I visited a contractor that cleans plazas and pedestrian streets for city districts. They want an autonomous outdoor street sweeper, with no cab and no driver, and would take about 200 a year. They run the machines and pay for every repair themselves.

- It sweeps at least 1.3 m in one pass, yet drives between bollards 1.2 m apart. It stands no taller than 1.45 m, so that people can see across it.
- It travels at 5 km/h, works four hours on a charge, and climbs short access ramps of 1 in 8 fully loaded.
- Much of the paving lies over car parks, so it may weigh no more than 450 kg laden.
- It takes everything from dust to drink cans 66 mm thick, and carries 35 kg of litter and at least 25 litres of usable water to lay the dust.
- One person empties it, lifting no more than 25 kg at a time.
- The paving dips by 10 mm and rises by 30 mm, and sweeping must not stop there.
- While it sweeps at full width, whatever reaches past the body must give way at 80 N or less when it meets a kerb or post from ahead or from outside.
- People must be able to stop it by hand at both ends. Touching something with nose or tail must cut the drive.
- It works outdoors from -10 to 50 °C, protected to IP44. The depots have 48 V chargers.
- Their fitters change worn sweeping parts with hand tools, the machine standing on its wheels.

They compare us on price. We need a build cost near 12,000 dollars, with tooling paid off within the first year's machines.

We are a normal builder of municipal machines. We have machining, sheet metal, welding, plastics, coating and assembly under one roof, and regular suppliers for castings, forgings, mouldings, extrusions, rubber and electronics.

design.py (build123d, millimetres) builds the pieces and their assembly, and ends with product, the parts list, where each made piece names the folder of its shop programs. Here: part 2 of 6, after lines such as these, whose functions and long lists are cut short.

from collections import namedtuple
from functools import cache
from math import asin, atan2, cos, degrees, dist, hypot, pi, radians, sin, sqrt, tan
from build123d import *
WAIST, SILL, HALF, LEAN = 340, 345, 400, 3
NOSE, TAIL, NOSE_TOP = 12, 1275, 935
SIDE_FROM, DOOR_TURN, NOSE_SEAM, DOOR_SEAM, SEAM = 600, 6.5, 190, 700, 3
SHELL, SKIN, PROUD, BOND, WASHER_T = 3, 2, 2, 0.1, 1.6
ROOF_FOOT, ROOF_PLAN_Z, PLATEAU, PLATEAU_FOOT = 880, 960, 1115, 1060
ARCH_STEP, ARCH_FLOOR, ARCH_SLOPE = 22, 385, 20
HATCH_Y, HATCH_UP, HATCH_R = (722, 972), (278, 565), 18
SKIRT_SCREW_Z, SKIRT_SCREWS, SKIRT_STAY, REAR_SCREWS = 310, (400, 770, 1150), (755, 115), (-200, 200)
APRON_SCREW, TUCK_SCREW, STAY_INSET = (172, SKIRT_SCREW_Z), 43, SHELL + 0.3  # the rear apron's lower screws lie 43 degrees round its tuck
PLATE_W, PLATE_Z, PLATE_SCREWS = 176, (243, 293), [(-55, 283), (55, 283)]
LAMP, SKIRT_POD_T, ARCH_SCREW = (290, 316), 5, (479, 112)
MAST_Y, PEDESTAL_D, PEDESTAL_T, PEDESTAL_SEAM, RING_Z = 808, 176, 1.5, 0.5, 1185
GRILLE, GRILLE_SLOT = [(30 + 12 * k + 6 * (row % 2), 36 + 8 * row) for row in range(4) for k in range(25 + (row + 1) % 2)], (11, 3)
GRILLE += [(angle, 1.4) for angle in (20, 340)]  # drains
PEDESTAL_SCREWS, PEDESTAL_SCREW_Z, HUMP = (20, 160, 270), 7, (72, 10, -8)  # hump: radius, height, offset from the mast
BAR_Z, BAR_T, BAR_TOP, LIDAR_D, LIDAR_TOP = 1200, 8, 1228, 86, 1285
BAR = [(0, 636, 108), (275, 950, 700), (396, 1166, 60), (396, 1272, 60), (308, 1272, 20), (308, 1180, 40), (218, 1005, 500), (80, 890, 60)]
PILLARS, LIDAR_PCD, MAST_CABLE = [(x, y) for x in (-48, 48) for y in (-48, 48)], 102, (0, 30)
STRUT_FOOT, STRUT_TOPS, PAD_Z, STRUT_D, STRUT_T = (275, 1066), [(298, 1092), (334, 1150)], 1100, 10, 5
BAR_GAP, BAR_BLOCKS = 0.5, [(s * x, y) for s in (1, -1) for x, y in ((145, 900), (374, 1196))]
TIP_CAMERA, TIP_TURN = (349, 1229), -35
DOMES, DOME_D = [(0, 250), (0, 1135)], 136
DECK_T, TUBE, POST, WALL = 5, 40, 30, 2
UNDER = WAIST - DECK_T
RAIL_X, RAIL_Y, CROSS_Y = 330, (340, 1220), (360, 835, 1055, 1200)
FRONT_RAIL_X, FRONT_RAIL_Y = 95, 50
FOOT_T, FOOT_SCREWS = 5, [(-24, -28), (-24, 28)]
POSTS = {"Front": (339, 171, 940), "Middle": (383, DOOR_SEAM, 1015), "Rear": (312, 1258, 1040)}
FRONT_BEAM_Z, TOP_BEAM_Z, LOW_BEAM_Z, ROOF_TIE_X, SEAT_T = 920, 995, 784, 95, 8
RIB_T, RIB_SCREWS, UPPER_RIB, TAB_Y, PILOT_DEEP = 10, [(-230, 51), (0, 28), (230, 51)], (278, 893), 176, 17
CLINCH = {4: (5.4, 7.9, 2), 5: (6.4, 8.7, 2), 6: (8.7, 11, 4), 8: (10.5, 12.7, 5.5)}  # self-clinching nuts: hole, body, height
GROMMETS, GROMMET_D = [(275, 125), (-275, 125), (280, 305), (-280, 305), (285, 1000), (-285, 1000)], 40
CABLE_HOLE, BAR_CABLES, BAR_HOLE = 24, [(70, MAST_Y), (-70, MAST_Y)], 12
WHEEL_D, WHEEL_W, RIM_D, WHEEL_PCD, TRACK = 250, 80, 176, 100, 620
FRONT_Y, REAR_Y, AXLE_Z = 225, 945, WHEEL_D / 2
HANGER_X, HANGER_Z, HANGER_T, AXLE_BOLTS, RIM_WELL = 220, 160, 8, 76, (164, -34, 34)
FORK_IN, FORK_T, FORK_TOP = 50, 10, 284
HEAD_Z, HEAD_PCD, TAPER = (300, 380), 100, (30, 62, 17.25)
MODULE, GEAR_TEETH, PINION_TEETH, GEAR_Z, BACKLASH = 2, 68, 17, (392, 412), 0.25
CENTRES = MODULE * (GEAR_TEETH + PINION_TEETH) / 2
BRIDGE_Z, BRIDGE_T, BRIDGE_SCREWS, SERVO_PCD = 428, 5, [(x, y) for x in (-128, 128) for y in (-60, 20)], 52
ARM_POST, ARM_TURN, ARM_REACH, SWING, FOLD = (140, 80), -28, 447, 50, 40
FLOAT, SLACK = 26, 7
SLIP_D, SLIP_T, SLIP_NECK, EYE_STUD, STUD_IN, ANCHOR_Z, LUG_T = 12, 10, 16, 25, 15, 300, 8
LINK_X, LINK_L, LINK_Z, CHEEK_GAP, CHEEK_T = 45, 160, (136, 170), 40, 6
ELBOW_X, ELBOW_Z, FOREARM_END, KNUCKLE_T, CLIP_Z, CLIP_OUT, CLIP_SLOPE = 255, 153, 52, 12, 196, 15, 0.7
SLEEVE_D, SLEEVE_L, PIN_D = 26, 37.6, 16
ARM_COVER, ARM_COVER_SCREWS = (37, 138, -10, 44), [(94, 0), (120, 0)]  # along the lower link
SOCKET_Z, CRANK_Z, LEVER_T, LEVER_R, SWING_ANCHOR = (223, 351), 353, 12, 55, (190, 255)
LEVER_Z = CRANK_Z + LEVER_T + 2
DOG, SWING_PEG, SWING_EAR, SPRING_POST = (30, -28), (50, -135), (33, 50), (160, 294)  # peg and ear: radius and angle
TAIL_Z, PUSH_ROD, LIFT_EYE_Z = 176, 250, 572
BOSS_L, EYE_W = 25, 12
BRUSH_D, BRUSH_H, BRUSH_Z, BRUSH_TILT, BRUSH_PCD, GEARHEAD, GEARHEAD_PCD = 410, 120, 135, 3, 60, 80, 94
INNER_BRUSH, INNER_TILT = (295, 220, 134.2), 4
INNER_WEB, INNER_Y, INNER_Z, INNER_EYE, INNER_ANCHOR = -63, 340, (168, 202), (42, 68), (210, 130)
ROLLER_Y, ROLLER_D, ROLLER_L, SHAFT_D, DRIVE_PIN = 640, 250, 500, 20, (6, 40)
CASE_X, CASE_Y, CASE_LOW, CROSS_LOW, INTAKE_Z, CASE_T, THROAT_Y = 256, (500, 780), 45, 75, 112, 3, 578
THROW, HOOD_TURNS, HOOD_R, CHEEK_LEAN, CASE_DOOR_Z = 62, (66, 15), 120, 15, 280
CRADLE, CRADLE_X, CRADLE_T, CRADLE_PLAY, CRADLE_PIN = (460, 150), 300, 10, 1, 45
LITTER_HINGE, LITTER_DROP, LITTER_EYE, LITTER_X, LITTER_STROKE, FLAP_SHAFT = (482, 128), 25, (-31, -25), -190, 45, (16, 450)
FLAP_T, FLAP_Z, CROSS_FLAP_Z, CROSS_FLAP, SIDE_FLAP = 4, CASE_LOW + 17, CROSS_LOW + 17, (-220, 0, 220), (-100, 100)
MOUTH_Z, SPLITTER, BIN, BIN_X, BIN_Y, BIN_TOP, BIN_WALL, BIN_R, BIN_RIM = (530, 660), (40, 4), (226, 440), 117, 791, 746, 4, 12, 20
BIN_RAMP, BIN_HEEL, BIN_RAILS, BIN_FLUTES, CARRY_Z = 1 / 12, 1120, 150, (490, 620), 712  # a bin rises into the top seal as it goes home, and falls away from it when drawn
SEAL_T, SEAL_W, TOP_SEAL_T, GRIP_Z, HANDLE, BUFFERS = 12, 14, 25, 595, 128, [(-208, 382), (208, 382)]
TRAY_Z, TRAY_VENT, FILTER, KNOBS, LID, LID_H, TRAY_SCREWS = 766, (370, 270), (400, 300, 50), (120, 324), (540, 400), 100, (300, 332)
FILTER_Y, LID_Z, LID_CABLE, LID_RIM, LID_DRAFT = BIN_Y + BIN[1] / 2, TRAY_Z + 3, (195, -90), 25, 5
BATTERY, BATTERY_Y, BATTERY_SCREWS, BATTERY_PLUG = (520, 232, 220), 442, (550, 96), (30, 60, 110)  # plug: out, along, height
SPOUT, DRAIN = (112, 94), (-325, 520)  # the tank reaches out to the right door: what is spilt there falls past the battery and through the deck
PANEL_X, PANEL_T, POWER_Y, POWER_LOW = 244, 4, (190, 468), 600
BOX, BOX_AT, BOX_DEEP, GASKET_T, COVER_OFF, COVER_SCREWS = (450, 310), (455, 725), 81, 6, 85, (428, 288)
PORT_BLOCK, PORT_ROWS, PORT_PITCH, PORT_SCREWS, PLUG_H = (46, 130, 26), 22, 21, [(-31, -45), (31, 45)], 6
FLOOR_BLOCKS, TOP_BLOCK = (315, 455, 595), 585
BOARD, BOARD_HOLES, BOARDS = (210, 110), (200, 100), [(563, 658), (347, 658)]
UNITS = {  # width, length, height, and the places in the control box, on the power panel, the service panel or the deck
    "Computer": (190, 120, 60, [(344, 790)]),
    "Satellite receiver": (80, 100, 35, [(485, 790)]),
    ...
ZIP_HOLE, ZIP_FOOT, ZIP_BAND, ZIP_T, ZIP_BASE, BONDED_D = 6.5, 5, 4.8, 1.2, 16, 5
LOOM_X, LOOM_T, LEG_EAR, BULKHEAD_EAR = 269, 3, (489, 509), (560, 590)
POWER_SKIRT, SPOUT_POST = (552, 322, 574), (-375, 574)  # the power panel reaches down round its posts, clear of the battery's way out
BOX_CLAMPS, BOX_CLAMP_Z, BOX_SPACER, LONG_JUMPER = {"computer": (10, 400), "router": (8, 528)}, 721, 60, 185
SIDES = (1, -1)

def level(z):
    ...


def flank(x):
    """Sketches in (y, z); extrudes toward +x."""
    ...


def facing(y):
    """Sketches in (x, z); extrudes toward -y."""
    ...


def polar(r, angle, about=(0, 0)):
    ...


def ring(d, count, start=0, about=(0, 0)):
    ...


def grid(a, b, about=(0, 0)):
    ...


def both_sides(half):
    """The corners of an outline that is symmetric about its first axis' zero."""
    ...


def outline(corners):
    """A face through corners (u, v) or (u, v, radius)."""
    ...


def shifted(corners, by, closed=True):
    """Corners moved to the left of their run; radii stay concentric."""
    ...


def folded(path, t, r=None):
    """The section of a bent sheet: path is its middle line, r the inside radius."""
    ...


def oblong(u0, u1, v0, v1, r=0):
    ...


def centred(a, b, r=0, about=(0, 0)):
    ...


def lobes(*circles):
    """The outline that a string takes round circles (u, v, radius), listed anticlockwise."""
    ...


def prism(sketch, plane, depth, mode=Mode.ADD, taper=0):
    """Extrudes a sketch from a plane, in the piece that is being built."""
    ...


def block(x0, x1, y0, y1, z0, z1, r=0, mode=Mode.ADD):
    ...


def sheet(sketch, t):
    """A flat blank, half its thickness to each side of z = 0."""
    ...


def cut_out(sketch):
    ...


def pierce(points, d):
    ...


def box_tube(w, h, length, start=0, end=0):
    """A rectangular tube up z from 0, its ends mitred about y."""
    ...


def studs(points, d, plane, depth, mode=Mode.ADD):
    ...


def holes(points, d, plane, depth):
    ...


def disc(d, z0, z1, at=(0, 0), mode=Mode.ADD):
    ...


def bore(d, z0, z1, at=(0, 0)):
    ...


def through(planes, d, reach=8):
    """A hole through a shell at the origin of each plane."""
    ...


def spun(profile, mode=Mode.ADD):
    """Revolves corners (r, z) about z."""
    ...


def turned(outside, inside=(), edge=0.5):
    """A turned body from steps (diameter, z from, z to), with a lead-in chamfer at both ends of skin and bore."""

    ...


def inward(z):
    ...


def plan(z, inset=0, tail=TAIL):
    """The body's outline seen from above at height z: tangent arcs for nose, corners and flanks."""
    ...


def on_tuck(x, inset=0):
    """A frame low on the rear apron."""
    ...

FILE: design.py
def make_stalk_camera():
    with BuildPart() as p:
        prism(centred(30, 30, 3), level(0), 20)
        turned([(18, 19, 30)], edge=1)
    return p.part


def make_antenna():
    with BuildPart() as p:
        spun([(0, -16), (6, -16), (6, 0), (DOME_D / 2, 0), (DOME_D / 2, 12, 8), (24, 27, 70), (0, 27)])
    return p.part


def make_stop_button():
    with BuildPart() as p:
        spun([(0, -40), (9, -40), (9, -18), (11, -18), (11, 0), (14, 0), (14, 12), (9, 12), (9, 18), (19, 18), (19, 30, 6), (0, 32)])
    return p.part


def make_stop_collar():
    with BuildPart() as p:
        turned([(52, 0, 3)], [(22.4, 0, 3)])
    return p.part


def make_fin():
    """A small hood."""
    with BuildPart() as p:
        prism(centred(50, 76, 22), level(0), 26, taper=28)
        fillet(p.faces().sort_by(Axis.Z)[-1].edges(), 7)
        prism(centred(58, 104, 16, (0, 8)), level(0), 4, taper=28)
        prism(centred(36, 62, 15), level(0), 20, Mode.SUBTRACT, 26)
        holes([(0, 14)], 10, facing(-27), 20)
    return p.part


# ---------------------------------------------------------------- lidar mast and sensor bar
def make_pedestal():
    """A rolled, perforated sleeve round the speaker; its seam faces aft."""
    r = PEDESTAL_D / 2
    with BuildPart() as p:
        revolve(Plane.YZ.rotated((0, 0, PEDESTAL_SEAM / 2)) * oblong(r - PEDESTAL_T, r, 0, RING_Z - PLATEAU), Axis.Z, 360 - PEDESTAL_SEAM)
        slots = [Plane((*polar(r - 4, 90 + angle), z), x_dir=(*polar(1, 180 + angle), 0), z_dir=(*polar(1, 90 + angle), 0)) for angle, z in GRILLE]
        extrude([slot * centred(*GRILLE_SLOT) for slot in slots], 8, mode=Mode.SUBTRACT)
        through(pedestal_screws(), 4.5, 4)
    return p.part


def pedestal_screws():
    return [Plane((*polar(PEDESTAL_D / 2, angle), PEDESTAL_SCREW_Z), x_dir=(*polar(1, angle + 90), 0), z_dir=(*polar(1, angle), 0)) for angle in PEDESTAL_SCREWS]


def make_pedestal_block():
    with BuildPart() as p:
        disc(PEDESTAL_D - 2 * PEDESTAL_T - 0.1, 0, 2 * PEDESTAL_SCREW_Z)
        block(PEDESTAL_D / 2 - 16, PEDESTAL_D, -10, 10, 0, 2 * PEDESTAL_SCREW_Z, 2, Mode.INTERSECT)
        holes([(0, PEDESTAL_SCREW_Z)], 3.3, flank(0), PEDESTAL_D)
    return p.part


def make_light_ring():
    with BuildPart() as p:
        turned([(PEDESTAL_D - 2 * PEDESTAL_T - 0.4, -4, 0), (PEDESTAL_D + 2, 0, BAR_Z - RING_Z)], [(160, -4, BAR_Z - RING_Z)])
    return p.part


def make_speaker():
    with BuildPart() as p:
        turned([(64, 0, 22), (40, 22, 46)], edge=2)
    return p.part


def strut_screws():
    """The two screws of the left strut, one between its rods and one beyond them."""
    a, b = (Vector(*top) for top in STRUT_TOPS)
    return [tuple(a + (b - a) * k)[:2] for k in (0.4, 1.25)]


def tip_screws():
    return [polar(r, TIP_TURN + 90, TIP_CAMERA) for r in (-22, 22)]


def make_bar_plate():
    mast = (0, MAST_Y)
    with BuildPart() as p:
        sheet(outline(both_sides(BAR)), BAR_T)
        pierce([(x, MAST_Y + y) for x, y in PILLARS], 6.6)
        pierce(ring(LIDAR_PCD, 4, 0, mast), 5)
        cut_out(centred(24, 24, 8, (0, MAST_Y + MAST_CABLE[1] - 6)))
        pierce(BAR_CABLES, BAR_HOLE)
        pierce(BAR_BLOCKS, 4.5)
        pierce([(s * x, y) for s in SIDES for x, y in strut_screws()], 5.5)
        pierce([(s * x, y) for s in SIDES for x, y in tip_screws()], 5.5)
        pierce([(s * TIP_CAMERA[0], TIP_CAMERA[1]) for s in SIDES], BAR_HOLE)
    return p.part


def bar_body(inset=0, below=0):
    draft = 10
    with BuildPart() as p:
        foot = shifted(both_sides(BAR), inset / cos(radians(draft)) - below * tan(radians(draft)))
        prism(outline(foot), level(BAR_Z + BAR_T - below), BAR_TOP - BAR_Z - BAR_T - inset + below, taper=draft)
        fillet(p.faces().sort_by(Axis.Z)[-1].edges(), 9 - inset)
        r, high, ahead = HUMP
        r, top = r - inset * tan(radians(22.5)), BAR_TOP - inset
        section = outline([(0, top - 1), (r + 1, top - 1), (r - high, top + high, 12 - inset), (0, top + high)])
        revolve(Pos(0, MAST_Y + ahead) * (Plane.XZ * section), Axis((0, MAST_Y + ahead, 0), (0, 0, 1)))
    return p.part


def make_bar_cover():
    with BuildPart() as p:
        add(bar_body())
        add(bar_body(SHELL, 1), mode=Mode.SUBTRACT)
        bore(LIDAR_D + 2, BAR_Z, LIDAR_TOP, (0, MAST_Y))
    return p.part


def make_bar_block():
    return plain_ring(3.3, 16, BAR_TOP - BAR_Z - BAR_T - SHELL + BAR_GAP - BOND)


def make_lidar():
    high = LIDAR_TOP - BAR_Z - BAR_T
    with BuildPart() as p:
        turned([(116, 0, 5), (LIDAR_D, 5, 36), (LIDAR_D - 4, 36, high - 10), (LIDAR_D, high - 10, high)], edge=1.5)
        pierce(ring(LIDAR_PCD, 4), 5.5)
    return p.part


def make_tip_camera():
    with BuildPart() as p:
        prism(outline([(-34, 0), (-30, -18, 5), (22, -44, 6), (30, 0)]), facing(32), 64)
        holes(grid(0, 44), 5, level(-11), 11)
    return p.part


def strut_rod_line(k):
    """Foot and top of a strut's rod."""
    return Vector(STRUT_FOOT[0], STRUT_FOOT[1] - 10 + 17 * k, PAD_Z + STRUT_T), Vector(*STRUT_TOPS[k], BAR_Z - STRUT_T)


def strut_rod(k):
    foot, top = strut_rod_line(k)
    length, rise = (top - foot).length, STRUT_D * tan(radians((top - foot).get_angle(Vector(0, 0, 1))))
    with BuildPart() as p:
        disc(STRUT_D, -20, length + 20)
        prism(outline([(-STRUT_D, -rise), (STRUT_D, rise), (STRUT_D, length + rise), (-STRUT_D, length - rise)]), facing(10), 20, Mode.INTERSECT)
    return p.part


def make_short_strut():
    return strut_rod(0)


def make_long_strut():
    return strut_rod(1)


def strut_pad(t, hole):
    with BuildPart() as p:
        sheet(lobes((0, -28, 13), (0, 28, 13)), t)
        pierce(grid(0, 60), hole)
    return p.part


def make_strut_foot():
    return strut_pad(STRUT_T, 6.6)


def make_strut_seat():
    return strut_pad(SEAT_T, 6)


def make_strut_post():
    """Takes a strut's load from under the roof down to the frame."""
    with BuildPart() as p:
        disc(20, 0, PAD_Z - SHELL - SEAT_T - TOP_BEAM_Z - 1.5 * POST)
    return p.part


def make_strut_head():
    span = dist(*STRUT_TOPS)
    with BuildPart() as p:
        sheet(lobes((-2, 0, 11), (1.25 * span, 0, 11)), STRUT_T)
        pierce([(dist(at, STRUT_TOPS[0]), 0) for at in strut_screws()], 5)
    return p.part


# ---------------------------------------------------------------- chassis
def on_tube(size, wall, run, turn=0):
    """A seat on the wall of a tube that faces this angle."""
    return Plane((*polar(size / 2, wall), run), (0, 0, 1), (*polar(1, wall), 0)).location * Rot(0, 0, turn)


def tube(size, length, start=0, end=0, vent=False, zips=()):
    with BuildPart() as p:
        box_tube(size, size, length, start, end)
        if vent:
            holes([(0, length / 2)], 5, flank(0), size)
        if zips:
            through([Plane(on_tube(size, *seat)) for seat in zips], ZIP_HOLE, WALL + 1)
    return p.part


def make_side_rail():
    return tube(TUBE, RAIL_Y[1] - RAIL_Y[0])


def make_cross_member():
    """The ties' holes lie underneath, where they also vent and drain it."""
    return tube(TUBE, 2 * RAIL_X - TUBE, zips=TUBE_ZIPS["Cross member"])


def make_front_rail():
    return tube(TUBE, RAIL_Y[0] - FRONT_RAIL_Y)


def ears(*names):
    """The two screws of each of these units."""
    return [at for name in names for middle in UNITS[name][3] for at in grid(0, UNITS[name][1] + 14, middle)]


ON_DECK = ("Contactor", "Fuse holder", "Fuse box", "Water valve", "Water pump")
ON_SERVICE = ("Display", "Isolator", "Charge socket", "Reset button")
IN_BOX, ON_HOOD = ("Computer", "Satellite receiver", "Router", "Safety relay"), ("Box fan", "Box vent")
ON_POWER = ("Traction controller", "Brushless driver", "Main converter", "Small converter")


def post_foot(name):
    """On the deck under a left post: x points out of the body."""
    return Plane((*POSTS[name][:2], WAIST), x_dir=(0, 1, 0) if name == "Rear" else (1, 0, 0))


def deck_nuts():
    feet = [(s * x, y) for s in SIDES for name in POSTS for x, y, _ in map(post_foot(name).from_local_coords, FOOT_SCREWS)]
    return [*feet, *ring(HEAD_PCD, 4, 45, (0, FRONT_Y)), *grid(*BATTERY_SCREWS, (0, BATTERY_Y))]


def make_deck():
    with BuildPart() as p:
        sheet(plan(WAIST, 6), DECK_T)
        cut_out(oblong(-CASE_X, CASE_X, THROAT_Y, CASE_Y[1], 3))
        pierce([DRAIN], 20)
        pierce([(0, FRONT_Y)], 80.4)
        pierce([(s * ARM_POST[0], ARM_POST[1]) for s in SIDES], 50.2)
        pierce(GROMMETS, GROMMET_D)
        pierce(deck_nuts(), CLINCH[8][0])
        pierce(RIB_SCREWS, 8)
        pierce([(x, FRONT_Y + y) for x, y in BRIDGE_SCREWS], CLINCH[6][0])
        pierce(ears(*ON_DECK), 4)
    return p.part


def shell_bracket(z):
    """An angle under the deck's edge, tapped for a screw at height z."""
    with BuildPart() as p:
        prism(folded([(-14, -3), (UNDER - z - 3, -3), (UNDER - z - 3, -37)], 6, 8), flank(-12), 24)
        pierce([(0, 0)], 6)
    return p.part


def make_skirt_bracket():
    return shell_bracket(SKIRT_SCREW_Z)


def make_apron_bracket():
    return shell_bracket(PLATE_SCREWS[0][1])


def stay(length):
    with BuildPart() as p:
        disc(16, -length, 0)
        tapped_end(6, 0, -1, 13)
    return p.part


def make_skirt_stay():
    return stay(HALF - SHELL - CASE_X - CASE_T)


def make_arch_stay():
    return stay(ARCH_FLOOR - SHELL - RAIL_X - TUBE / 2)


def make_apron_stay():
    """Hangs from the last cross member and holds the rear apron tucked under."""
    knee = (14, -2.5)
    rise = UNDER - TUBE - on_tuck(0, STAY_INSET).from_local_coords((0, *knee)).Z
    with BuildPart() as p:
        prism(folded([(-11, -2.5), knee, polar(rise, -TUCK_SCREW, knee)], 5), flank(-12), 24)
        pierce([(0, 0)], 6)
    return p.part


def make_axle_hanger():
    half, low, top = (CROSS_Y[2] - CROSS_Y[1] - TUBE - HANGER_T) / 2, HANGER_T / 2, UNDER - 8 - HANGER_Z
    with BuildPart() as p:
        prism(folded([(-half, top), (-half, low), (half, low), (half, top)], HANGER_T, 10), flank(-38), 76)
        pierce(grid(0, AXLE_BOLTS), 11)
    return p.part


def lug(drop):
    """Tapped for the pin of an actuator."""
    with BuildPart() as p:
        sheet(outline(both_sides([(12.5, -12.5, 12), (12.5, drop)])), LUG_T)
        pierce([(0, 0)], 8)
    return p.part


INNER_AT = Pos(*INNER_BRUSH) * Rot(INNER_TILT, 0, 0)
INNER_X = INNER_BRUSH[0] + INNER_WEB - CHEEK_GAP / 2


def make_cradle_lug():
    """Cranked, so that belt and guard come off past it."""
    front, top = RAIL_Y[0] - CRADLE[0], UNDER - TUBE - CRADLE[1]
    y, z = ARCH_SCREW[0] - CRADLE[0], ARCH_SCREW[1] - CRADLE[1]
    with BuildPart() as p:
        sheet(outline([(front, top), (front, -18, 60), (-14, -18, 10), (y - 12, z - 11, 6), (y + 11, z - 11, 6), (y + 11, z + 8, 6), (15, -16, 6), (15, 15, 14), (front + 42, 15, 25), (front + 42, top)]), 10)
        pierce([(0, 0)], 12)
    return p.part


def make_link_lug():
    """Notched round the front cross member."""
    low = INNER_Z[0] - 17
    with BuildPart() as p:
        sheet(outline([(-18, low, 16), (18, low, 16), (18, UNDER - TUBE), (0, UNDER - TUBE), (0, UNDER), (-45, UNDER)]), 10)
        pierce([(0, z) for z in INNER_Z], 12)
    return p.part


def make_anchor_lug():
    return lug(UNDER - ANCHOR_Z)


def make_link_horn():
    return lug(INNER_EYE[1] - 10)


def make_eye_boss():
    """A welded stand-off for the pin of an actuator."""
    with BuildPart() as p:
        turned([(20, 0, BOSS_L)], [(8, 0, BOSS_L)])
    return p.part


def make_post_socket():
    low, high = SOCKET_Z
    with BuildPart() as p:
        turned([(50, low, high)], [(34, low, low + 22), (32, low + 22, high - 22), (34, high - 22, high)])
    return p.part


def make_swing_stop():
    """Its two horns end the swing at the knuckle's peg, so that a knock goes into the chassis and not into the actuator."""
    r, turn = SWING_PEG[0], 90 - SWING / 2
    horn = [(*polar(beside, turn - 90, polar(out, turn)), edge) for out, beside, edge in ((r + 12, 22, 4), (r + 12, 10, 2), (r - 12, 10, 3))]
    with BuildPart() as p:
        sheet(outline(both_sides([(30, -35, 28), *horn])), 10)
        pierce([(0, 0)], 50.2)
    return p.part


def ramp_z(y):
    return SILL + 1 + (TAIL - y) * BIN_RAMP


def ramp(above, t):
    end = BIN_Y + BIN[1] + 20
    with BuildPart() as p:
        sheet(outline([(BIN_Y, WAIST), (end, WAIST), (end, ramp_z(end) + above, 5 + above / 2), (BIN_Y, ramp_z(BIN_Y) + above, 3)]), t)
    return p.part


def make_bin_rail():
    return ramp(0, 5)


def make_bin_guide():
    return ramp(30, 4)


def grommet(hole, grip, wall):
    with BuildPart() as p:
        turned([(1.1 * hole, -grip - 3, -grip), (hole, -grip, 0), (hole + 8, 0, 3)], [(hole - 2 * wall, -grip - 3, 3)])
    return p.part


# ---------------------------------------------------------------- roller housing and chute
CASE_MID = sum(CASE_Y) / 2
CASE_FROM, CASE_TO = CASE_Y[0] - 9, CASE_Y[1] + 9
SLOPE_TOP = polar(CASE_T / 2, THROW + 90, (THROAT_Y, UNDER - CASE_T * cos(radians(THROW))))
DOOR_KNOBS = [polar(10 + CASE_T / 2, THROW + 90, polar(-105, THROW, SLOPE_TOP)), *[(CASE_Y[1] + CASE_T + 10, z) for z in (150, 255)]]


def slope_y(z):
    """The front edge of the housing's sides."""
    return THROAT_Y - 10 - (UNDER - z) / tan(radians(THROW))


def make_case_side():
    knee = UNDER - (slope_y(UNDER) - CASE_FROM) * tan(radians(THROW))
    with BuildPart() as p:
        sheet(outline([(CASE_FROM, CASE_LOW, 3), (CASE_TO, CASE_LOW, 3), (CASE_TO, UNDER), (slope_y(UNDER), UNDER), (CASE_FROM, knee)]), CASE_T)
        cut_out(lobes((ROLLER_Y, 0, 16), (ROLLER_Y, 176, 16)))
        cut_out(outline([(ROLLER_Y - 26, 0), (ROLLER_Y, 0), (ROLLER_Y, 112), (ROLLER_Y - 26, 86, 10)]))  # leads the shaft in
        pierce([(CASE_MID + y, FLAP_Z) for y in SIDE_FLAP], CLINCH[5][0])
    return p.part


def make_case_lintel():
    low = CASE_DOOR_Z + 1
    with BuildPart() as p:
        sheet(outline([(slope_y(low), low), (CASE_TO, low), (CASE_TO, UNDER), (slope_y(UNDER), UNDER)]), CASE_T)
    return p.part


def make_case_door():
    """The right side of the housing: behind it the roller is drawn off its shaft, with the machine on its wheels."""
    front, back = CASE_Y[0] - CASE_T, DOOR_KNOBS[1][0] + 12
    with BuildPart() as p:
        sheet(oblong(front, back, CASE_LOW, CASE_DOOR_Z, 8), CASE_T)
        cut_out(lobes((ROLLER_Y, 106, 18), (ROLLER_Y, 176, 18)))
        pierce([(CASE_MID + y, FLAP_Z) for y in SIDE_FLAP], CLINCH[5][0])
        pierce(DOOR_KNOBS, 9)
    return p.part


def make_case_front():
    """Its slope aims the litter along the hood. Cans pass in the bristles, between it and the roller's core, 90 away."""
    y = CASE_Y[0] - CASE_T / 2
    with BuildPart() as p:
        prism(folded([(y, INTAKE_Z), (y, SLOPE_TOP[1] - (SLOPE_TOP[0] - y) * tan(radians(THROW))), SLOPE_TOP], CASE_T), flank(-CASE_X), 2 * CASE_X)
    return p.part


def make_case_back():
    with BuildPart() as p:
        sheet(oblong(-CASE_X, CASE_X, CROSS_LOW, UNDER), CASE_T)
        pierce([(x, CROSS_FLAP_Z) for x in CROSS_FLAP], CLINCH[5][0])
    return p.part


def chute_half(z):
    return CASE_X + 1 - (z - WAIST) * tan(radians(CHEEK_LEAN))


def hood_line(out):
    """Steeply up from the throat, then round into the top of the mouths."""
    steep, flat = (tan(radians(turn)) for turn in HOOD_TURNS)
    run = (MOUTH_Z[1] - WAIST - flat * (CASE_Y[1] - THROAT_Y)) / (steep - flat)
    return shifted([(THROAT_Y, WAIST), (THROAT_Y + run, WAIST + steep * run, HOOD_R), (CASE_Y[1], MOUTH_Z[1])], out, False)


def make_chute_cheek():
    """The two lean together, from the roller's whole width to that of the mouths."""
    foot, knee, end = [(y, (z - WAIST) / cos(radians(CHEEK_LEAN)), *r) for y, z, *r in hood_line(10)]
    with BuildPart() as p:
        sheet(outline([(foot[0] - 2, 0), (CASE_Y[1], 0), (CASE_Y[1], end[1]), knee]), SKIN)
    return p.part


def make_chute_hood():
    with BuildPart() as room:
        prism(outline([*hood_line(SKIN), (CASE_Y[1] + 20, WAIST - 20)]), flank(-HALF), 2 * HALF)
        prism(outline(both_sides([(chute_half(z), z) for z in (WAIST - 30, TRAY_Z)])), facing(TAIL), TAIL, Mode.INTERSECT)
    with BuildPart() as p:
        thicken([face for face in room.faces() if face.normal_at().Y < -0.1 and face.normal_at().Z > 0], -SKIN)
    return p.part


def make_splitter():
    """An angle, edge forward, that parts the stream between the two bins."""
    leg, t = SPLITTER
    with BuildPart() as p:
        prism(outline([(0, 0), (leg, 0), (leg, t), (t, t), (t, leg), (0, leg)]), level(0), MOUTH_Z[1] - MOUTH_Z[0])
    return p.part


def mouth():
    """A bin's mouth, 3 wider than the bulkhead's above, below and beside the splitter."""
    half = BIN_X - SPLITTER[0] / sqrt(2) + 3
    return oblong(-half, half, MOUTH_Z[0] - 3, MOUTH_Z[1] + 3, 6)


def make_bulkhead():
    (low, high), inner, top = MOUTH_Z, SPLITTER[0] / sqrt(2), MOUTH_Z[1] + 25
    with BuildPart() as p:
        sheet(outline(both_sides([(CASE_X + 10, WAIST), (BIN_X + BIN[0] / 2, top, 8)])), CASE_T)
        sheet(oblong(0, LOOM_X - LOOM_T, *BULKHEAD_EAR), CASE_T)
        for s in SIDES:
            cut_out(outline([(s * x, z, 3) for x, z in ((inner, low), (chute_half(low), low), (chute_half(high), high), (inner, high))]))
    return p.part


def make_mouth_seal():
    with BuildPart() as p:
        sheet(centred(2 * BIN_X + BIN[0] - 12, MOUTH_Z[1] - MOUTH_Z[0] + 6 + 2 * SEAL_W, 15, (0, sum(MOUTH_Z) / 2)), SEAL_T)
        for s in SIDES:
            cut_out(Pos(s * BIN_X, 0) * mouth())
    return p.part


def tapped_bar(d, length, thread):
    with BuildPart() as p:
        disc(d, 0, length)
        for z, way in ((0, 1), (length, -1)):
            tapped_end(thread, z, way, 2 * thread)
    return p.part


def make_flap_shaft():
    return tapped_bar(*FLAP_SHAFT, 8)


def make_flap_leaf():
    with BuildPart() as p:
        half = FLAP_SHAFT[1] / 2 - 2
        sheet(outline(both_sides([(ROLLER_L / 2, -13, 3), (ROLLER_L / 2, 10, 3), (half, 10), (half, LITTER_DROP + 2)])), CASE_T)
        pierce([(x, 0) for x in CROSS_FLAP], CLINCH[5][0])
    return p.part


def make_flap_lever():
    with BuildPart() as p:
        sheet(lobes((*LITTER_EYE, 11), (0, 0, 7)), LUG_T)
        pierce([(0, 0)], FLAP_SHAFT[0])
        pierce([LITTER_EYE], 8)
    return p.part


def make_flap_lug():
    wall = CASE_Y[0] - CASE_T - LITTER_HINGE[0]
    with BuildPart() as p:
        sheet(outline([(-13, -13, 12), (wall, -13), (wall, 24), (-13, 13, 12)]), 10)
        pierce([(0, 0)], SLIP_D)
    return p.part


def flap(screws, margin, low, t):
    with BuildPart() as p:
        sheet(oblong(screws[0] - margin, screws[-1] + margin, low, 11, 3), t)
        pierce([(u, 0) for u in screws], 5.5)
    return p.part


def make_cross_flap():
    return flap(CROSS_FLAP, 30, 3 - CROSS_FLAP_Z, FLAP_T)


def make_side_flap():
    return flap(SIDE_FLAP, 45, 3 - FLAP_Z, FLAP_T)


def make_cross_strip():
    return flap(CROSS_FLAP, 30, -11, CASE_T)


def make_side_strip():
    return flap(SIDE_FLAP, 45, -11, CASE_T)


# ---------------------------------------------------------------- upper frame
def post_x(name, z):
    return POSTS[name][0] - inward(z)


def clear_half(name, z):
    """Half the width between two posts."""
    return post_x(name, z) - POST / 2 / cos(radians(LEAN))


TUBE_ZIPS = {  # the ties' holes: wall, and run from the tube's start
    "Cross member": [(0, RAIL_X - TUBE / 2 + x) for x in (-270, -130, 0, 130, 270)],
    "Front post": [(180, 155)],
    "Middle post": [(180, 215)],
    "Front beam": [(wall, clear_half("Front", FRONT_BEAM_Z) + x) for wall, x in ((180, -225), (90, -100), (90, 100), (180, 225))],
    "Top beam": [(0, clear_half("Middle", TOP_BEAM_Z) + x) for x in (-190, 0, 190)],
    "Front tie": [(0, run) for run in (145, 295, 470)],
    "Roof tie": [(0, 70), (90, 200), (90, 385)],
}


def post(name):
    return tube(POST, POSTS[name][2] - WAIST - FOOT_T, -LEAN, zips=TUBE_ZIPS.get(f"{name} post"))


def make_front_post():
    return post("Front")


def make_middle_post():
    return post("Middle")


def make_rear_post():
    return post("Rear")


def beam(name, z, zips=()):
    return tube(POST, 2 * clear_half(name, z), -LEAN, LEAN, not zips, zips)


def make_front_beam():
    return beam("Front", FRONT_BEAM_Z, TUBE_ZIPS["Front beam"])


def make_top_beam():
    return beam("Middle", TOP_BEAM_Z, TUBE_ZIPS["Top beam"])


def make_low_beam():
    return beam("Middle", LOW_BEAM_Z)


REAR_BEAM, REAR_BEAM_Y = 580, POSTS["Rear"][1] - POST
TIE_RUN = (DOOR_SEAM - POSTS["Front"][1] - POST, TOP_BEAM_Z - FRONT_BEAM_Z)
TIE_SLOPE = degrees(atan2(TIE_RUN[1], TIE_RUN[0]))


def make_rear_beam():
    return tube(POST, REAR_BEAM, vent=True)


def make_front_tie():
    return tube(POST, hypot(*TIE_RUN), -TIE_SLOPE, -TIE_SLOPE, zips=TUBE_ZIPS["Front tie"])


def make_roof_tie():
    return tube(POST, REAR_BEAM_Y - DOOR_SEAM - POST, zips=TUBE_ZIPS["Roof tie"])


def make_keeper():
    return tube(POST, 80)


def make_post_foot():
    with BuildPart() as p:
        sheet(outline([(12, -20, 3), (12, 20, 3), (-16, 40, 12), (-36, 40, 12), (-36, -40, 12), (-16, -40, 12)]), FOOT_T)
        pierce(FOOT_SCREWS, 10)
    return p.part


def make_mast_bridge():
    half, drop = ROOF_TIE_X - POST / 2 - 3, PLATEAU - SHELL - TOP_BEAM_Z + 8
    with BuildPart() as p:
        prism(folded([(-half, -drop), (-half, -3), (half, -3), (half, -drop)], 6, 8), facing(64), 128)
        pierce(PILLARS, 6)
        pierce([MAST_CABLE], CABLE_HOLE)
    return p.part


def make_nose_tab():
    with BuildPart() as p:
        sheet(outline(both_sides([(12, -11, 5), (12, FRONT_BEAM_Z - POST / 2 - UPPER_RIB[1])])), PANEL_T)
        pierce([(0, 0)], 5.5)
    return p.part


def tie_z(y):
    """The middle of the front ties."""
    return FRONT_BEAM_Z + (y - POSTS["Front"][1] - POST / 2) * TIE_RUN[1] / TIE_RUN[0]


BOX_Y, BOX_Z = ((middle - size / 2, middle + size / 2) for middle, size in zip(BOX_AT, BOX))


def make_electronics_panel():
    """The back wall of the control box; it hangs from the left front tie and bears on the low beam."""
    front, back = BOX_Y[0] - 5, DOOR_SEAM - POST / 2
    with BuildPart() as p:
        sheet(oblong(front, back, BOX_Z[0] - 5, BOX_Z[1] + 5), PANEL_T)
        for y in (front, back - 70):
            sheet(outline([(y, BOX_Z[1]), (y + 50, BOX_Z[1]), (y + 50, tie_z(y + 50), 4), (y, tie_z(y), 4)]), PANEL_T)
        pierce(ears(*IN_BOX), 4)
        pierce(grid(*COVER_SCREWS, BOX_AT), 6)
        pierce([(y, BOX_CLAMP_Z) for _, y in BOX_CLAMPS.values()], 5)
        pierce([at for middle in BOARDS for at in board_holes(middle)], 3)
    return p.part


def port_blocks():
    """The seats of the socket blocks, three under the control box and one on top; z points out."""
    x = PANEL_X + BOX_DEEP / 2
    return [*[Plane((x, y, BOX_Z[0]), (1, 0, 0), (0, 0, -1)) for y in FLOOR_BLOCKS], Plane((x, TOP_BLOCK, BOX_Z[1]))]


def port_cuts(seats):
    for seat in seats:
        prism(centred(PORT_BLOCK[0] + 1, PORT_BLOCK[1] + 1, 2), seat.offset(-5), 10, Mode.SUBTRACT)
        holes(PORT_SCREWS, CLINCH[4][0], seat.offset(-5), 10)


def make_box_hood():
    """Front, top and back of the control box, welded tight to panel and floor."""
    (front, back), (low, high) = BOX_Y, BOX_Z
    with BuildPart() as p:
        prism(folded(shifted([(back, low + SKIN), (back, high), (front, high), (front, low + SKIN)], SKIN / 2, False), SKIN), flank(PANEL_X), BOX_DEEP)
        port_cuts(port_blocks()[-1:])
        for name in ON_HOOD:
            holes([(0, 0)], 56, seat_of(name).offset(-5), 10)
            holes(grid(0, UNITS[name][1] + 14), CLINCH[4][0], seat_of(name).offset(-5), 10)
    return p.part


def make_box_floor():
    with BuildPart() as p:
        block(PANEL_X, PANEL_X + BOX_DEEP, *BOX_Y, BOX_Z[0], BOX_Z[0] + SKIN)
        port_cuts(port_blocks()[:-1])
    return p.part


def make_electronics_cover():
    with BuildPart() as p:
        sheet(centred(BOX[0] + 10, BOX[1] + 10, 8), SKIN)
        pierce(grid(*COVER_SCREWS), 6.6)
    return p.part


def make_cover_gasket():
    with BuildPart() as p:
        sheet(centred(BOX[0] + 10, BOX[1] + 10, 8), GASKET_T)
        cut_out(centred(BOX[0] - 10, BOX[1] - 10, 2))
    return p.part


def make_power_panel():
    (front, back), (low, step, high) = POWER_Y, POWER_SKIRT
    with BuildPart() as p:
        sheet(outline([(front, low, 5), (step, low, 5), (step, high, 5), (back, high, 5), (back, tie_z(back), 5), (front, tie_z(front), 5)]), PANEL_T)
        pierce(ears(*ON_POWER), 4)
    return p.part


def make_splash_wall():
    """Stiffens the power panel and parts it from the tank's filler."""
    top = tie_z(POWER_Y[1] - SKIN) - POST / 2 / cos(radians(TIE_SLOPE))
    with BuildPart() as p:
        sheet(outline([(0, POWER_LOW), (0, top), (-POST, top), (-80, top - 40, 10), (-80, POWER_LOW, 10)]), SKIN)
    return p.part


def make_filter_deck():
    with BuildPart() as p:
        sheet(oblong(-LID[0] / 2, LID[0] / 2, DOOR_SEAM - 6 - FILTER_Y, REAR_BEAM_Y + 6 - FILTER_Y, 5), 3)
        cut_out(centred(FILTER[0] + 12, FILTER[1] + 8, 4))
        cut_out(centred(KNOBS[0] + 44, KNOBS[1] + 38, 10))
        pierce(grid(*TRAY_SCREWS), CLINCH[6][0])
    return p.part


def make_filter_tray():
    """With the bins out it is let down on four thumb screws, the shaker is unplugged, and it leaves by the rear door."""
    with BuildPart() as p:
        sheet(centred(2 * BIN_X + BIN[0] + 6, BIN[1] + 6, 10), 3)
        cut_out(centred(*TRAY_VENT, 20))
        pierce(grid(*KNOBS), CLINCH[6][0])
        pierce(grid(*TRAY_SCREWS), 7)
    return p.part


SERVICE_DEEP = 66


def make_service_panel():
    low, high, back = HATCH_UP[0] - 12, HATCH_UP[1] + 12, -SERVICE_DEEP - 1.5
    with BuildPart() as p:
        path = [(low - 30, -SKIN - 1.5), (low, -SKIN - 1.5), (low, back), (high, back), (high, -SKIN - 1.5), (high + 30, -SKIN - 1.5)]
        prism(folded(path, 3, 4), flank(HATCH_Y[0] + 56), 172)
        holes(ears(*ON_SERVICE), CLINCH[4][0], level(back - 5), 10)
        holes([UNITS[name][3][0] for name in ON_SERVICE], 36, level(back - 5), 10)
    return p.part


# ---------------------------------------------------------------- wheels, axle and steering
def make_tyre():
    r, w = WHEEL_D / 2, WHEEL_W / 2
    with BuildPart() as p:
        spun([(RIM_D / 2, -w), (r, -w, 14), (r, w, 14), (RIM_D / 2, w)])
        spun([(d / 2, z) for d, z in ((RIM_WELL[0], RIM_WELL[1]), (RIM_D, RIM_WELL[1]), (RIM_D, RIM_WELL[2]), (RIM_WELL[0], RIM_WELL[2]))])
        for z, start in ((-w, 4.5), (12, 13.5)):
            with BuildSketch(level(z)):
                with PolarLocations(r, 20, start):
                    Rectangle(14, 9)
            extrude(amount=w - 12, mode=Mode.SUBTRACT)
    return p.part

def make_rim():
    """Four M10 on a circle of 100, pilot 60."""
    with BuildPart() as p:
        turned([(RIM_D, -38, RIM_WELL[1]), RIM_WELL, (RIM_D, RIM_WELL[2], 38)], [(RIM_WELL[0] - 6, -38, -3), (60, -3, 3), (RIM_WELL[0] - 6, 3, 38)])
        pierce(ring(WHEEL_PCD, 4, 45), 11)
    return p.part


def make_transaxle():
    with BuildPart() as p:
        studs([(0, 0)], 50, flank(25 - TRACK / 2), TRACK - 50)
        prism(lobes((0, 0, 68), (100, 35, 62)), flank(-115), 90)
        studs([(100, 35)], 118, flank(-25), 165)
        studs([(100, 35)], 92, flank(140), 40)
        for s in SIDES:
            block(s * HANGER_X - 28, s * HANGER_X + 28, -52, 52, 23, HANGER_Z - AXLE_Z)
        holes(grid(2 * HANGER_X, AXLE_BOLTS), 11, level(20), 20)
        for x in (-TRACK / 2, TRACK / 2 - 120.1):
            holes([(0, 0)], 25.1, flank(x), 120.1)
    return p.part


def make_half_shaft():
    with BuildPart() as p:
        turned([(25, -120, -24.9), (44, -24.9, -15), (124, -15, -3), (59.8, -3, 8)])
        pierce(ring(WHEEL_PCD, 4, 45), 10)
    return p.part


def make_front_hub():
    with BuildPart() as p:
        turned([(60, -35, -15), (124, -15, -3), (59.8, -3, 35)], [(46.98, -35, -21), (41, -21, 21), (46.98, 21, 35)])  # seats for 6204, N7
        pierce(ring(WHEEL_PCD, 4, 45), 10)
    return p.part


def tapped_end(d, z, way, deep):
    """A blind thread on the axis, from the end at z, with the tap drill's hole beyond it."""
    core = (d - PITCH[d]) / 2
    spun([(0, z), (d / 2, z), (d / 2, z + way * deep), (core, z + way * deep), (core, z + way * (deep + 5)), (0, z + way * (deep + 5 + 0.6 * core))], Mode.SUBTRACT)


def make_front_axle():
    with BuildPart() as p:
        turned([(19.99, 0.5 - FORK_IN, -21), (26, -21, 21), (19.99, 21, FORK_IN - 0.5)])  # seats for 6204, g6
        for s in SIDES:
            tapped_end(10, s * FORK_IN, -s, 18)
    return p.part


def make_axle_spacer():
    with BuildPart() as p:
        turned([(27, 35, FORK_IN)], [(20.2, 35, FORK_IN)])
    return p.part


def make_fork_crown():
    with BuildPart() as p:
        sheet(centred(2 * (FORK_IN + FORK_T + 8), 100, 8), FORK_T)
        pierce([(0, 0)], 30.2)
    return p.part


def make_fork_leg():
    with BuildPart() as p:
        sheet(outline(both_sides([(20, -22, 18), (44, FORK_TOP - FORK_T - AXLE_Z)])), FORK_T)
        pierce([(0, 0)], 10.5)
    return p.part


SPINDLE_KEY, KEY_FLOOR, SPINDLE_THREAD = (8, 22, 396), 8.5, (20, 1.5, GEAR_Z[1] + 2.5, BRIDGE_Z - 1)
SPINDLE_TOP = BRIDGE_Z + 25


def make_spindle():
    wide, long, z = SPINDLE_KEY
    with BuildPart() as p:
        steps = [(30, FORK_TOP - FORK_T - 4), (38, FORK_TOP), (TAPER[0] - 0.01, HEAD_Z[0]), (24.97, HEAD_Z[1] - 0.5), (17.5, GEAR_Z[1] - 1), SPINDLE_THREAD[::2], (10, SPINDLE_THREAD[3]), (0, SPINDLE_TOP)]
        turned([(d, z0, z1) for (d, z0), (_, z1) in zip(steps, steps[1:])])
        spun([(0, steps[-1][1]), (2, steps[-1][1]), (0, steps[-1][1] - 2 * sqrt(3))], Mode.SUBTRACT)  # centre, 60 degrees
        prism(lobes((0, z - (long - wide) / 2, wide / 2), (0, z + (long - wide) / 2, wide / 2)), flank(KEY_FLOOR), 10, Mode.SUBTRACT)  # DIN 6885
    return p.part


def make_spindle_key():
    wide, long, z = SPINDLE_KEY
    with BuildPart() as p:
        prism(lobes((0, (wide - long) / 2, wide / 2), (0, (long - wide) / 2, wide / 2)), level(0), 7)
    return p.part


def make_steering_head():
    (low, high), seat, wide = HEAD_Z, TAPER[1] - 0.04, TAPER[2]  # seats for 30206, P7
    with BuildPart() as p:
        turned([(80, low, WAIST), (120, WAIST, WAIST + 10), (80, WAIST + 10, high)], [(seat, low, low + wide), (55, low + wide, high - wide), (seat, high - wide, high)])
        holes(ring(HEAD_PCD, 4, 45), 9, level(WAIST), 10)
    return p.part


def plain_ring(inside, outside, wide):
    with BuildPart() as p:
        disc(outside, 0, wide)
        bore(inside, 0, wide)
    return p.part


def taper_ring(d, gap):
    """The rollers belong to the cone"""
    with BuildPart() as p:
        spun([(d / 2, 0), (22 + gap, 0), (26 + gap, TAPER[2]), (d / 2, TAPER[2])])
    return p.part


def make_taper_cone():
    return taper_ring(TAPER[0], 0)


def make_taper_cup():
    return taper_ring(TAPER[1], 0.04)


def involute(teeth):
    """The outline of a spur gear, 20 degrees, with a tooth on +x."""
    pitch = MODULE * teeth / 2
    base, root, tip = pitch * cos(radians(20)), pitch - 1.25 * MODULE, pitch + MODULE
    unrolled = lambda r: degrees(sqrt((r / base) ** 2 - 1) - atan2(sqrt((r / base) ** 2 - 1), 1))
    half = lambda r: 90 / teeth - degrees(BACKLASH / 2 / pitch) + unrolled(pitch) - unrolled(max(r, base))
    radii = [max(base, root) + (tip - max(base, root)) * k / 4 for k in range(5)]
    edges = []
    for k in range(teeth):
        a, b = 360 * k / teeth, 360 * (k + 1) / teeth
        for way in SIDES:
            edges.append(Edge.make_spline([Vector(polar(r, a + way * half(r))) for r in radii]))
            if root < base:
                edges.append(Edge.make_line(polar(root, a + way * half(root)), polar(base, a + way * half(base))))
        edges.append(Edge.make_three_point_arc(polar(tip, a - half(tip)), polar(tip, a), polar(tip, a + half(tip))))
        edges.append(Edge.make_three_point_arc(polar(root, a + half(root)), polar(root, (a + b) / 2), polar(root, b - half(root))))
    return Face(Wire(edges))


def keyed_bore(d, z0, z1):
    """A bore with its DIN 6885 keyway on +x."""
    wide, to = KEYWAYS[d]
    bore(d, z0, z1)
    block(0, to, -wide / 2, wide / 2, z0, z1, mode=Mode.SUBTRACT)


def keyed_shaft(d, z0, z1):
    """The key of a bought shaft, on +x."""
    wide, to = KEYWAYS[d]
    block(0, to - 0.3, 0.02 - wide / 2, wide / 2 - 0.02, z0, z1)


KEYWAYS = {14: (5, 9.3), 15: (5, 9.8), 20: (6, 12.8), 25: (8, 15.8)}
PITCH = {3: 0.5, 4: 0.7, 5: 0.8, 6: 1, 8: 1.25, 10: 1.5, 12: 1.75, 16: 2}


def make_steering_gear():
    with BuildPart() as p:
        prism(involute(GEAR_TEETH), level(GEAR_Z[0]), GEAR_Z[1] - GEAR_Z[0])
        disc(44, HEAD_Z[1], GEAR_Z[0])
        spun([(0, HEAD_Z[1]), (13, HEAD_Z[1]), (0, HEAD_Z[1] + 13)], Mode.SUBTRACT)
        keyed_bore(25, HEAD_Z[1], GEAR_Z[1])
    return p.part


def make_steering_pinion():
    with BuildPart() as p:
        prism(involute(PINION_TEETH), level(GEAR_Z[0] - 1), GEAR_Z[1] - GEAR_Z[0] + 2)
        keyed_bore(14, GEAR_Z[0] - 1, GEAR_Z[1] + 1)
    return p.part


def make_steering_bridge():
    foot, top = WAIST + BRIDGE_T / 2, BRIDGE_Z + BRIDGE_T / 2
    with BuildPart() as p:
        prism(folded([(-142, foot), (-100, foot), (-100, top), (100, top), (100, foot), (142, foot)], BRIDGE_T), facing(36), 112)
        prism(outline(both_sides([(36, -CENTRES - 36, 10), (70, -76)])), level(BRIDGE_Z), BRIDGE_T)
        holes(BRIDGE_SCREWS, 7, level(WAIST), BRIDGE_T)
        for points, d in (([(0, -CENTRES)], 40.2), (ring(SERVO_PCD, 4, 45, (0, -CENTRES)), 5.5), ([(0, 0)], 14), (grid(64, 0), 4)):
            holes(points, d, level(BRIDGE_Z), BRIDGE_T)
    return p.part


def make_steering_servo():
    with BuildPart() as p:
        turned([(40, -3, 0), (62, 0, 72)])
        prism(centred(60, 60, 7), level(71), 110)
        bore(17.1, -3, 30)
        holes(ring(SERVO_PCD, 4, 45), 5, level(0), 10)
    return p.part


def make_servo_shaft():
    end, shoulder = GEAR_Z[0] - 0.5 - BRIDGE_Z - BRIDGE_T, GEAR_Z[1] + 1 - BRIDGE_Z - BRIDGE_T
    with BuildPart() as p:
        turned([(13.98, end, shoulder), (17, shoulder, 29.9)])
        keyed_shaft(14, end + 2, shoulder - 1)
        bore(5, end, end + 14)
    return p.part


def make_encoder():
    """Touchless: it reads the magnet across 2 of air, and bears 1 of offset."""
    with BuildPart() as p:
        disc(50, 0, 36)
        prism(lobes((-32, 0, 6), (32, 0, 6)), level(0), 3)
        studs(grid(24, 0), 12, level(36), PLUG_H)
        pierce(grid(64, 0), 4.5)
        bore(36, 0, 27)
    return p.part


def make_encoder_magnet():
    with BuildPart() as p:
        turned([(22, -14, 5)])
        bore(10.03, -14, 0)
        holes([(0, -7)], 5, flank(0), 12)
    return p.part


# ---------------------------------------------------------------- pivots and actuators, shared by arms, links and cradle
def make_pivot_sleeve():
    with BuildPart() as p:
        turned([(SLEEVE_D, -SLEEVE_L / 2, SLEEVE_L / 2)], [(PIN_D + 2, -SLEEVE_L / 2, SLEEVE_L / 2)])
    return p.part


def flanged_bush(inside, outside, flange, t, length):
    with BuildPart() as p:
        disc(outside, t - length, 0)
        disc(flange, 0, t)
        bore(inside, -length, t)
    return p.part


def make_pivot_bush():
    return flanged_bush(PIN_D + 0.04, PIN_D + 2, 24, 1, 12)


def make_post_bush():
    return flanged_bush(30.12, 34, 42, 2, 20)


PIN_GRIP = CHEEK_GAP + 2 * CHEEK_T + 0.3


def make_pivot_pin():
    with BuildPart() as p:
        turned([(PIN_D - 0.03, -PIN_GRIP - 4.5, -PIN_GRIP - 1.35), (12, -PIN_GRIP - 1.35, -PIN_GRIP), (PIN_D - 0.03, -PIN_GRIP, 0), (21, 0, 3)])  # DIN 6799 groove
    return p.part


def shoulder_screw(d, length, thread, thread_length):
    """ISO 7379; the shoulder's foot is at z = 0."""
    with BuildPart() as p:
        turned([(thread, -thread_length, 0), (d - 0.03, 0, length), (d + d // 2 + d % 4 // 2, length, length + 0.7 * d)])
        prism(outline(ring(0.58 * d, 6)), level(length + 0.3 * d), d, Mode.SUBTRACT)
    return p.part


def make_eye_pin():
    return shoulder_screw(10, EYE_W, 8, 13)


def make_pivot_screw():
    return shoulder_screw(PIN_D, CHEEK_GAP, 12, 18)


def make_cradle_screw():
    return shoulder_screw(PIN_D, CRADLE_PIN, 12, 18)


POD_OFF, POD_END = 37, 122


def eye(reach):
    """A flat eye on the y axis, with its neck along z."""
    prism(lobes((0, 0, 9.5), (0, reach, 7)), facing(EYE_W / 2 - 0.2), EYE_W - 0.4)
    holes([(0, 0)], 10.05, facing(10), 20)


def actuator_case(pod):
    """pod: where its motor lies beside the tube; the socket is on the motor's end."""
    with BuildPart() as p:
        prism(lobes((0, 0, 19), (*pod, 19)), level(14), 38)
        disc(30, 52, 134)
        disc(36, 52, POD_END - 10, pod)
        disc(12, POD_END - 10, POD_END, pod)
        eye(14)
        bore(20.1, 40, 134)
    return p.part


def make_actuator():
    return actuator_case((POD_OFF, 0))


def make_actuator_rod():
    with BuildPart() as p:
        disc(20, -110, -24)
        eye(-24)
    return p.part


def make_lift_actuator():
    return actuator_case((0, POD_OFF))


def make_lift_rod():
    with BuildPart() as p:
        disc(20, -92, 0)
        bore(10, -20, 0)
    return p.part


def make_slip_eye():
    """The pin lies at z = 0 while the rod lifts, and runs down the slot when the ground does."""
    play = 0.15
    with BuildPart() as p:
        prism(outline(both_sides([(14, -FLOAT - 14, 13), (14, 6, 8), (7, SLIP_NECK)])), facing(SLIP_T / 2), SLIP_T)
        prism(lobes((0, play - FLOAT, SLIP_D / 2 + play), (0, -play, SLIP_D / 2 + play)), facing(SLIP_T), 2 * SLIP_T, Mode.SUBTRACT)
    return p.part


SLIP_FLANGE = 0.9


def make_slip_bush():
    return flanged_bush(10.03, SLIP_D, 18, SLIP_FLANGE, EYE_W - 0.2)


# ---------------------------------------------------------------- brush arms
ARM_AT = Pos(*ARM_POST) * Rot(0, 0, ARM_TURN)
BRUSH_AT = ARM_AT * Pos(ARM_REACH, 0, BRUSH_Z) * Rot(BRUSH_TILT, 0, 0) * Rot(0, BRUSH_TILT, 0)
KNUCKLE_TOP = SOCKET_Z[0] - 2.3
LEVER_PIN = polar(LEVER_R, SWING / 2 - ARM_TURN)
POST_FLATS, POST_THREAD = 24, (24, 1.5, LEVER_Z + LEVER_T + 3, LEVER_Z + LEVER_T + 14)
ELBOW_STOPS = [(25, -14), polar(hypot(25, 14), FOLD + degrees(atan2(14, 25)))]
ELBOW_SWITCH = (26, 0)
SWING_STROKE = round(2 * LEVER_R * sin(radians(SWING / 2)))


def make_arm_post():
    """Hollow for the push rod; two flats carry the swing lever."""
    top, (d, _, start, end) = LEVER_Z + LEVER_T, POST_THREAD
    with BuildPart() as p:
        turned([(29.97, KNUCKLE_TOP - KNUCKLE_T - 5, top - 0.5), (21.5, top - 0.5, start), (d, start, end)], [(16, KNUCKLE_TOP - KNUCKLE_T - 5, end)])
        for s in SIDES:
            block(-20, 20, s * POST_FLATS / 2, s * 20, LEVER_Z, top, mode=Mode.SUBTRACT)
    return p.part


def make_swing_crank():
    """Loose on the post. Its dog pushes the arm in; a kerb, or a snag in reverse, pushes the arm on ahead of the dog."""
    with BuildPart() as p:
        sheet(lobes((*DOG, 11), (*LEVER_PIN, 12), (0, 0, 27)), LEVER_T)
        pierce([(0, 0)], 34)
        pierce([LEVER_PIN], 8)
        pierce([DOG], 10)
    return p.part


def make_swing_lever():
    face = DOG[0] - 5
    with BuildPart() as p:
        sheet(outline([(-26, -45, 10), (face, -45, 5), (face, 9, 4), (48, 12.7, 2), (20, 39, 4), (-26, 24, 20)]), LEVER_T)
        cut_out(Face(Wire.make_circle(15.15)) & centred(40, POST_FLATS + 0.2))
    return p.part


def make_lift_mast():
    with BuildPart() as p:
        sheet(outline(both_sides([(15, 0), (15, LIFT_EYE_Z + 15 - LEVER_Z - LEVER_T, 12)])), 8)
    return p.part


def make_knuckle_top():
    with BuildPart() as p:
        sheet(outline([(-53, -53, 14), (10, -32), (66, -32, 5), (66, 32, 5), (-32, 32, 28)]), KNUCKLE_T)
        pierce([(0, 0)], 30.2)
    return p.part


def cheek(x0, x1, top):
    with BuildPart() as p:
        sheet(outline([(x0, LINK_Z[0] - 18, 10), (x1, LINK_Z[0] - 18, 10), *top]), CHEEK_T)
        pierce([(0, z) for z in LINK_Z], PIN_D)
        pierce([(0, CLIP_Z)], 6.5)
    return p.part


def make_knuckle_cheek():
    return cheek(-24, 34, [(34, LINK_Z[1] + 10, 10), *[(x, KNUCKLE_TOP - KNUCKLE_T) for x in (18, -24)]])


def make_head_cheek():
    return cheek(-18, 38, [(38, LINK_Z[1] + 16, 6), (10, CLIP_Z + 12, 10), (-18, CLIP_Z + 12, 10)])


def make_cable_clip():
    barb = -CHEEK_T - 0.2
    with BuildPart() as p:
        spun([(0, barb - 3), (2.6, barb - 3), (3.75, barb), (3.1, barb), (3.1, 0), (5, 0), (5, CLIP_OUT - 8.5), (0, CLIP_OUT - 8.5)])
        block(-1.5, 1.5, -5, 5, barb - 3, 0, mode=Mode.SUBTRACT)
        studs([(0, CLIP_OUT)], 20, flank(-4), 8)
        holes([(0, CLIP_OUT)], 16, flank(-4), 8)
    return p.part


def make_link_bar():
    with BuildPart() as p:
        box_tube(20, 30, LINK_L)
        holes([(0, 0), (0, LINK_L)], SLEEVE_D, facing(20), 40)
        holes([(v, u) for u, v in ARM_COVER_SCREWS], 6.6, facing(20), 40)  # they also vent the tube for welding
    return p.part


def make_arm_cover():
    """Closes the gap between the links toward the front."""
    with BuildPart() as p:
        sheet(oblong(*ARM_COVER, 5), SKIN)
        pierce(ARM_COVER_SCREWS, 6.6)
    return p.part


def make_forearm():
    with BuildPart() as p:
        box_tube(20, 30, ARM_REACH - FOREARM_END - ELBOW_X)
        holes([(0, 0)], SLEEVE_D, facing(20), 40)
    return p.part


def make_link_tail():
    tip = (-LINK_X, TAIL_Z - LINK_Z[1])
    with BuildPart() as p:
        sheet(lobes((*tip, 11), (0, 0, 10)), 8)
        pierce([(0, 0)], SLEEVE_D)
        pierce([tip], 8)
    return p.part


def make_elbow_plate():
    half = CHEEK_GAP / 2
    with BuildPart() as p:
        sheet(outline([(-31, -half), (-8, -half), (-8, -33, 3), (-36, -42, 5), (-28, -64, 5), (36, -28, 10), (36, 40, 18), (0, 40, 8), (-9, half), (-31, half)]), CHEEK_T)
        pierce([(0, 0)], PIN_D)
        pierce(ELBOW_STOPS, 8)
        pierce([ELBOW_SWITCH], 8.5)
    return p.part


def make_elbow_switch():
    """With its upper nut. It sees the forearm only while the elbow is straight."""
    with BuildPart() as p:
        turned([(8, -CHEEK_T - 4, 22)])
        prism(hexagon(13), level(0), 4)
    return p.part


SPRING_EARS, EAR_HOLE = [(-18, -49, CHEEK_GAP / 2 + CHEEK_T), (130, 0, 15)], (10, 27)  # from the elbow
SPRING_L, SPRING_D, SPRING_WIRE = 134, 24, 3.5  # 250 N as fitted: the brush yields to a push of 60 N
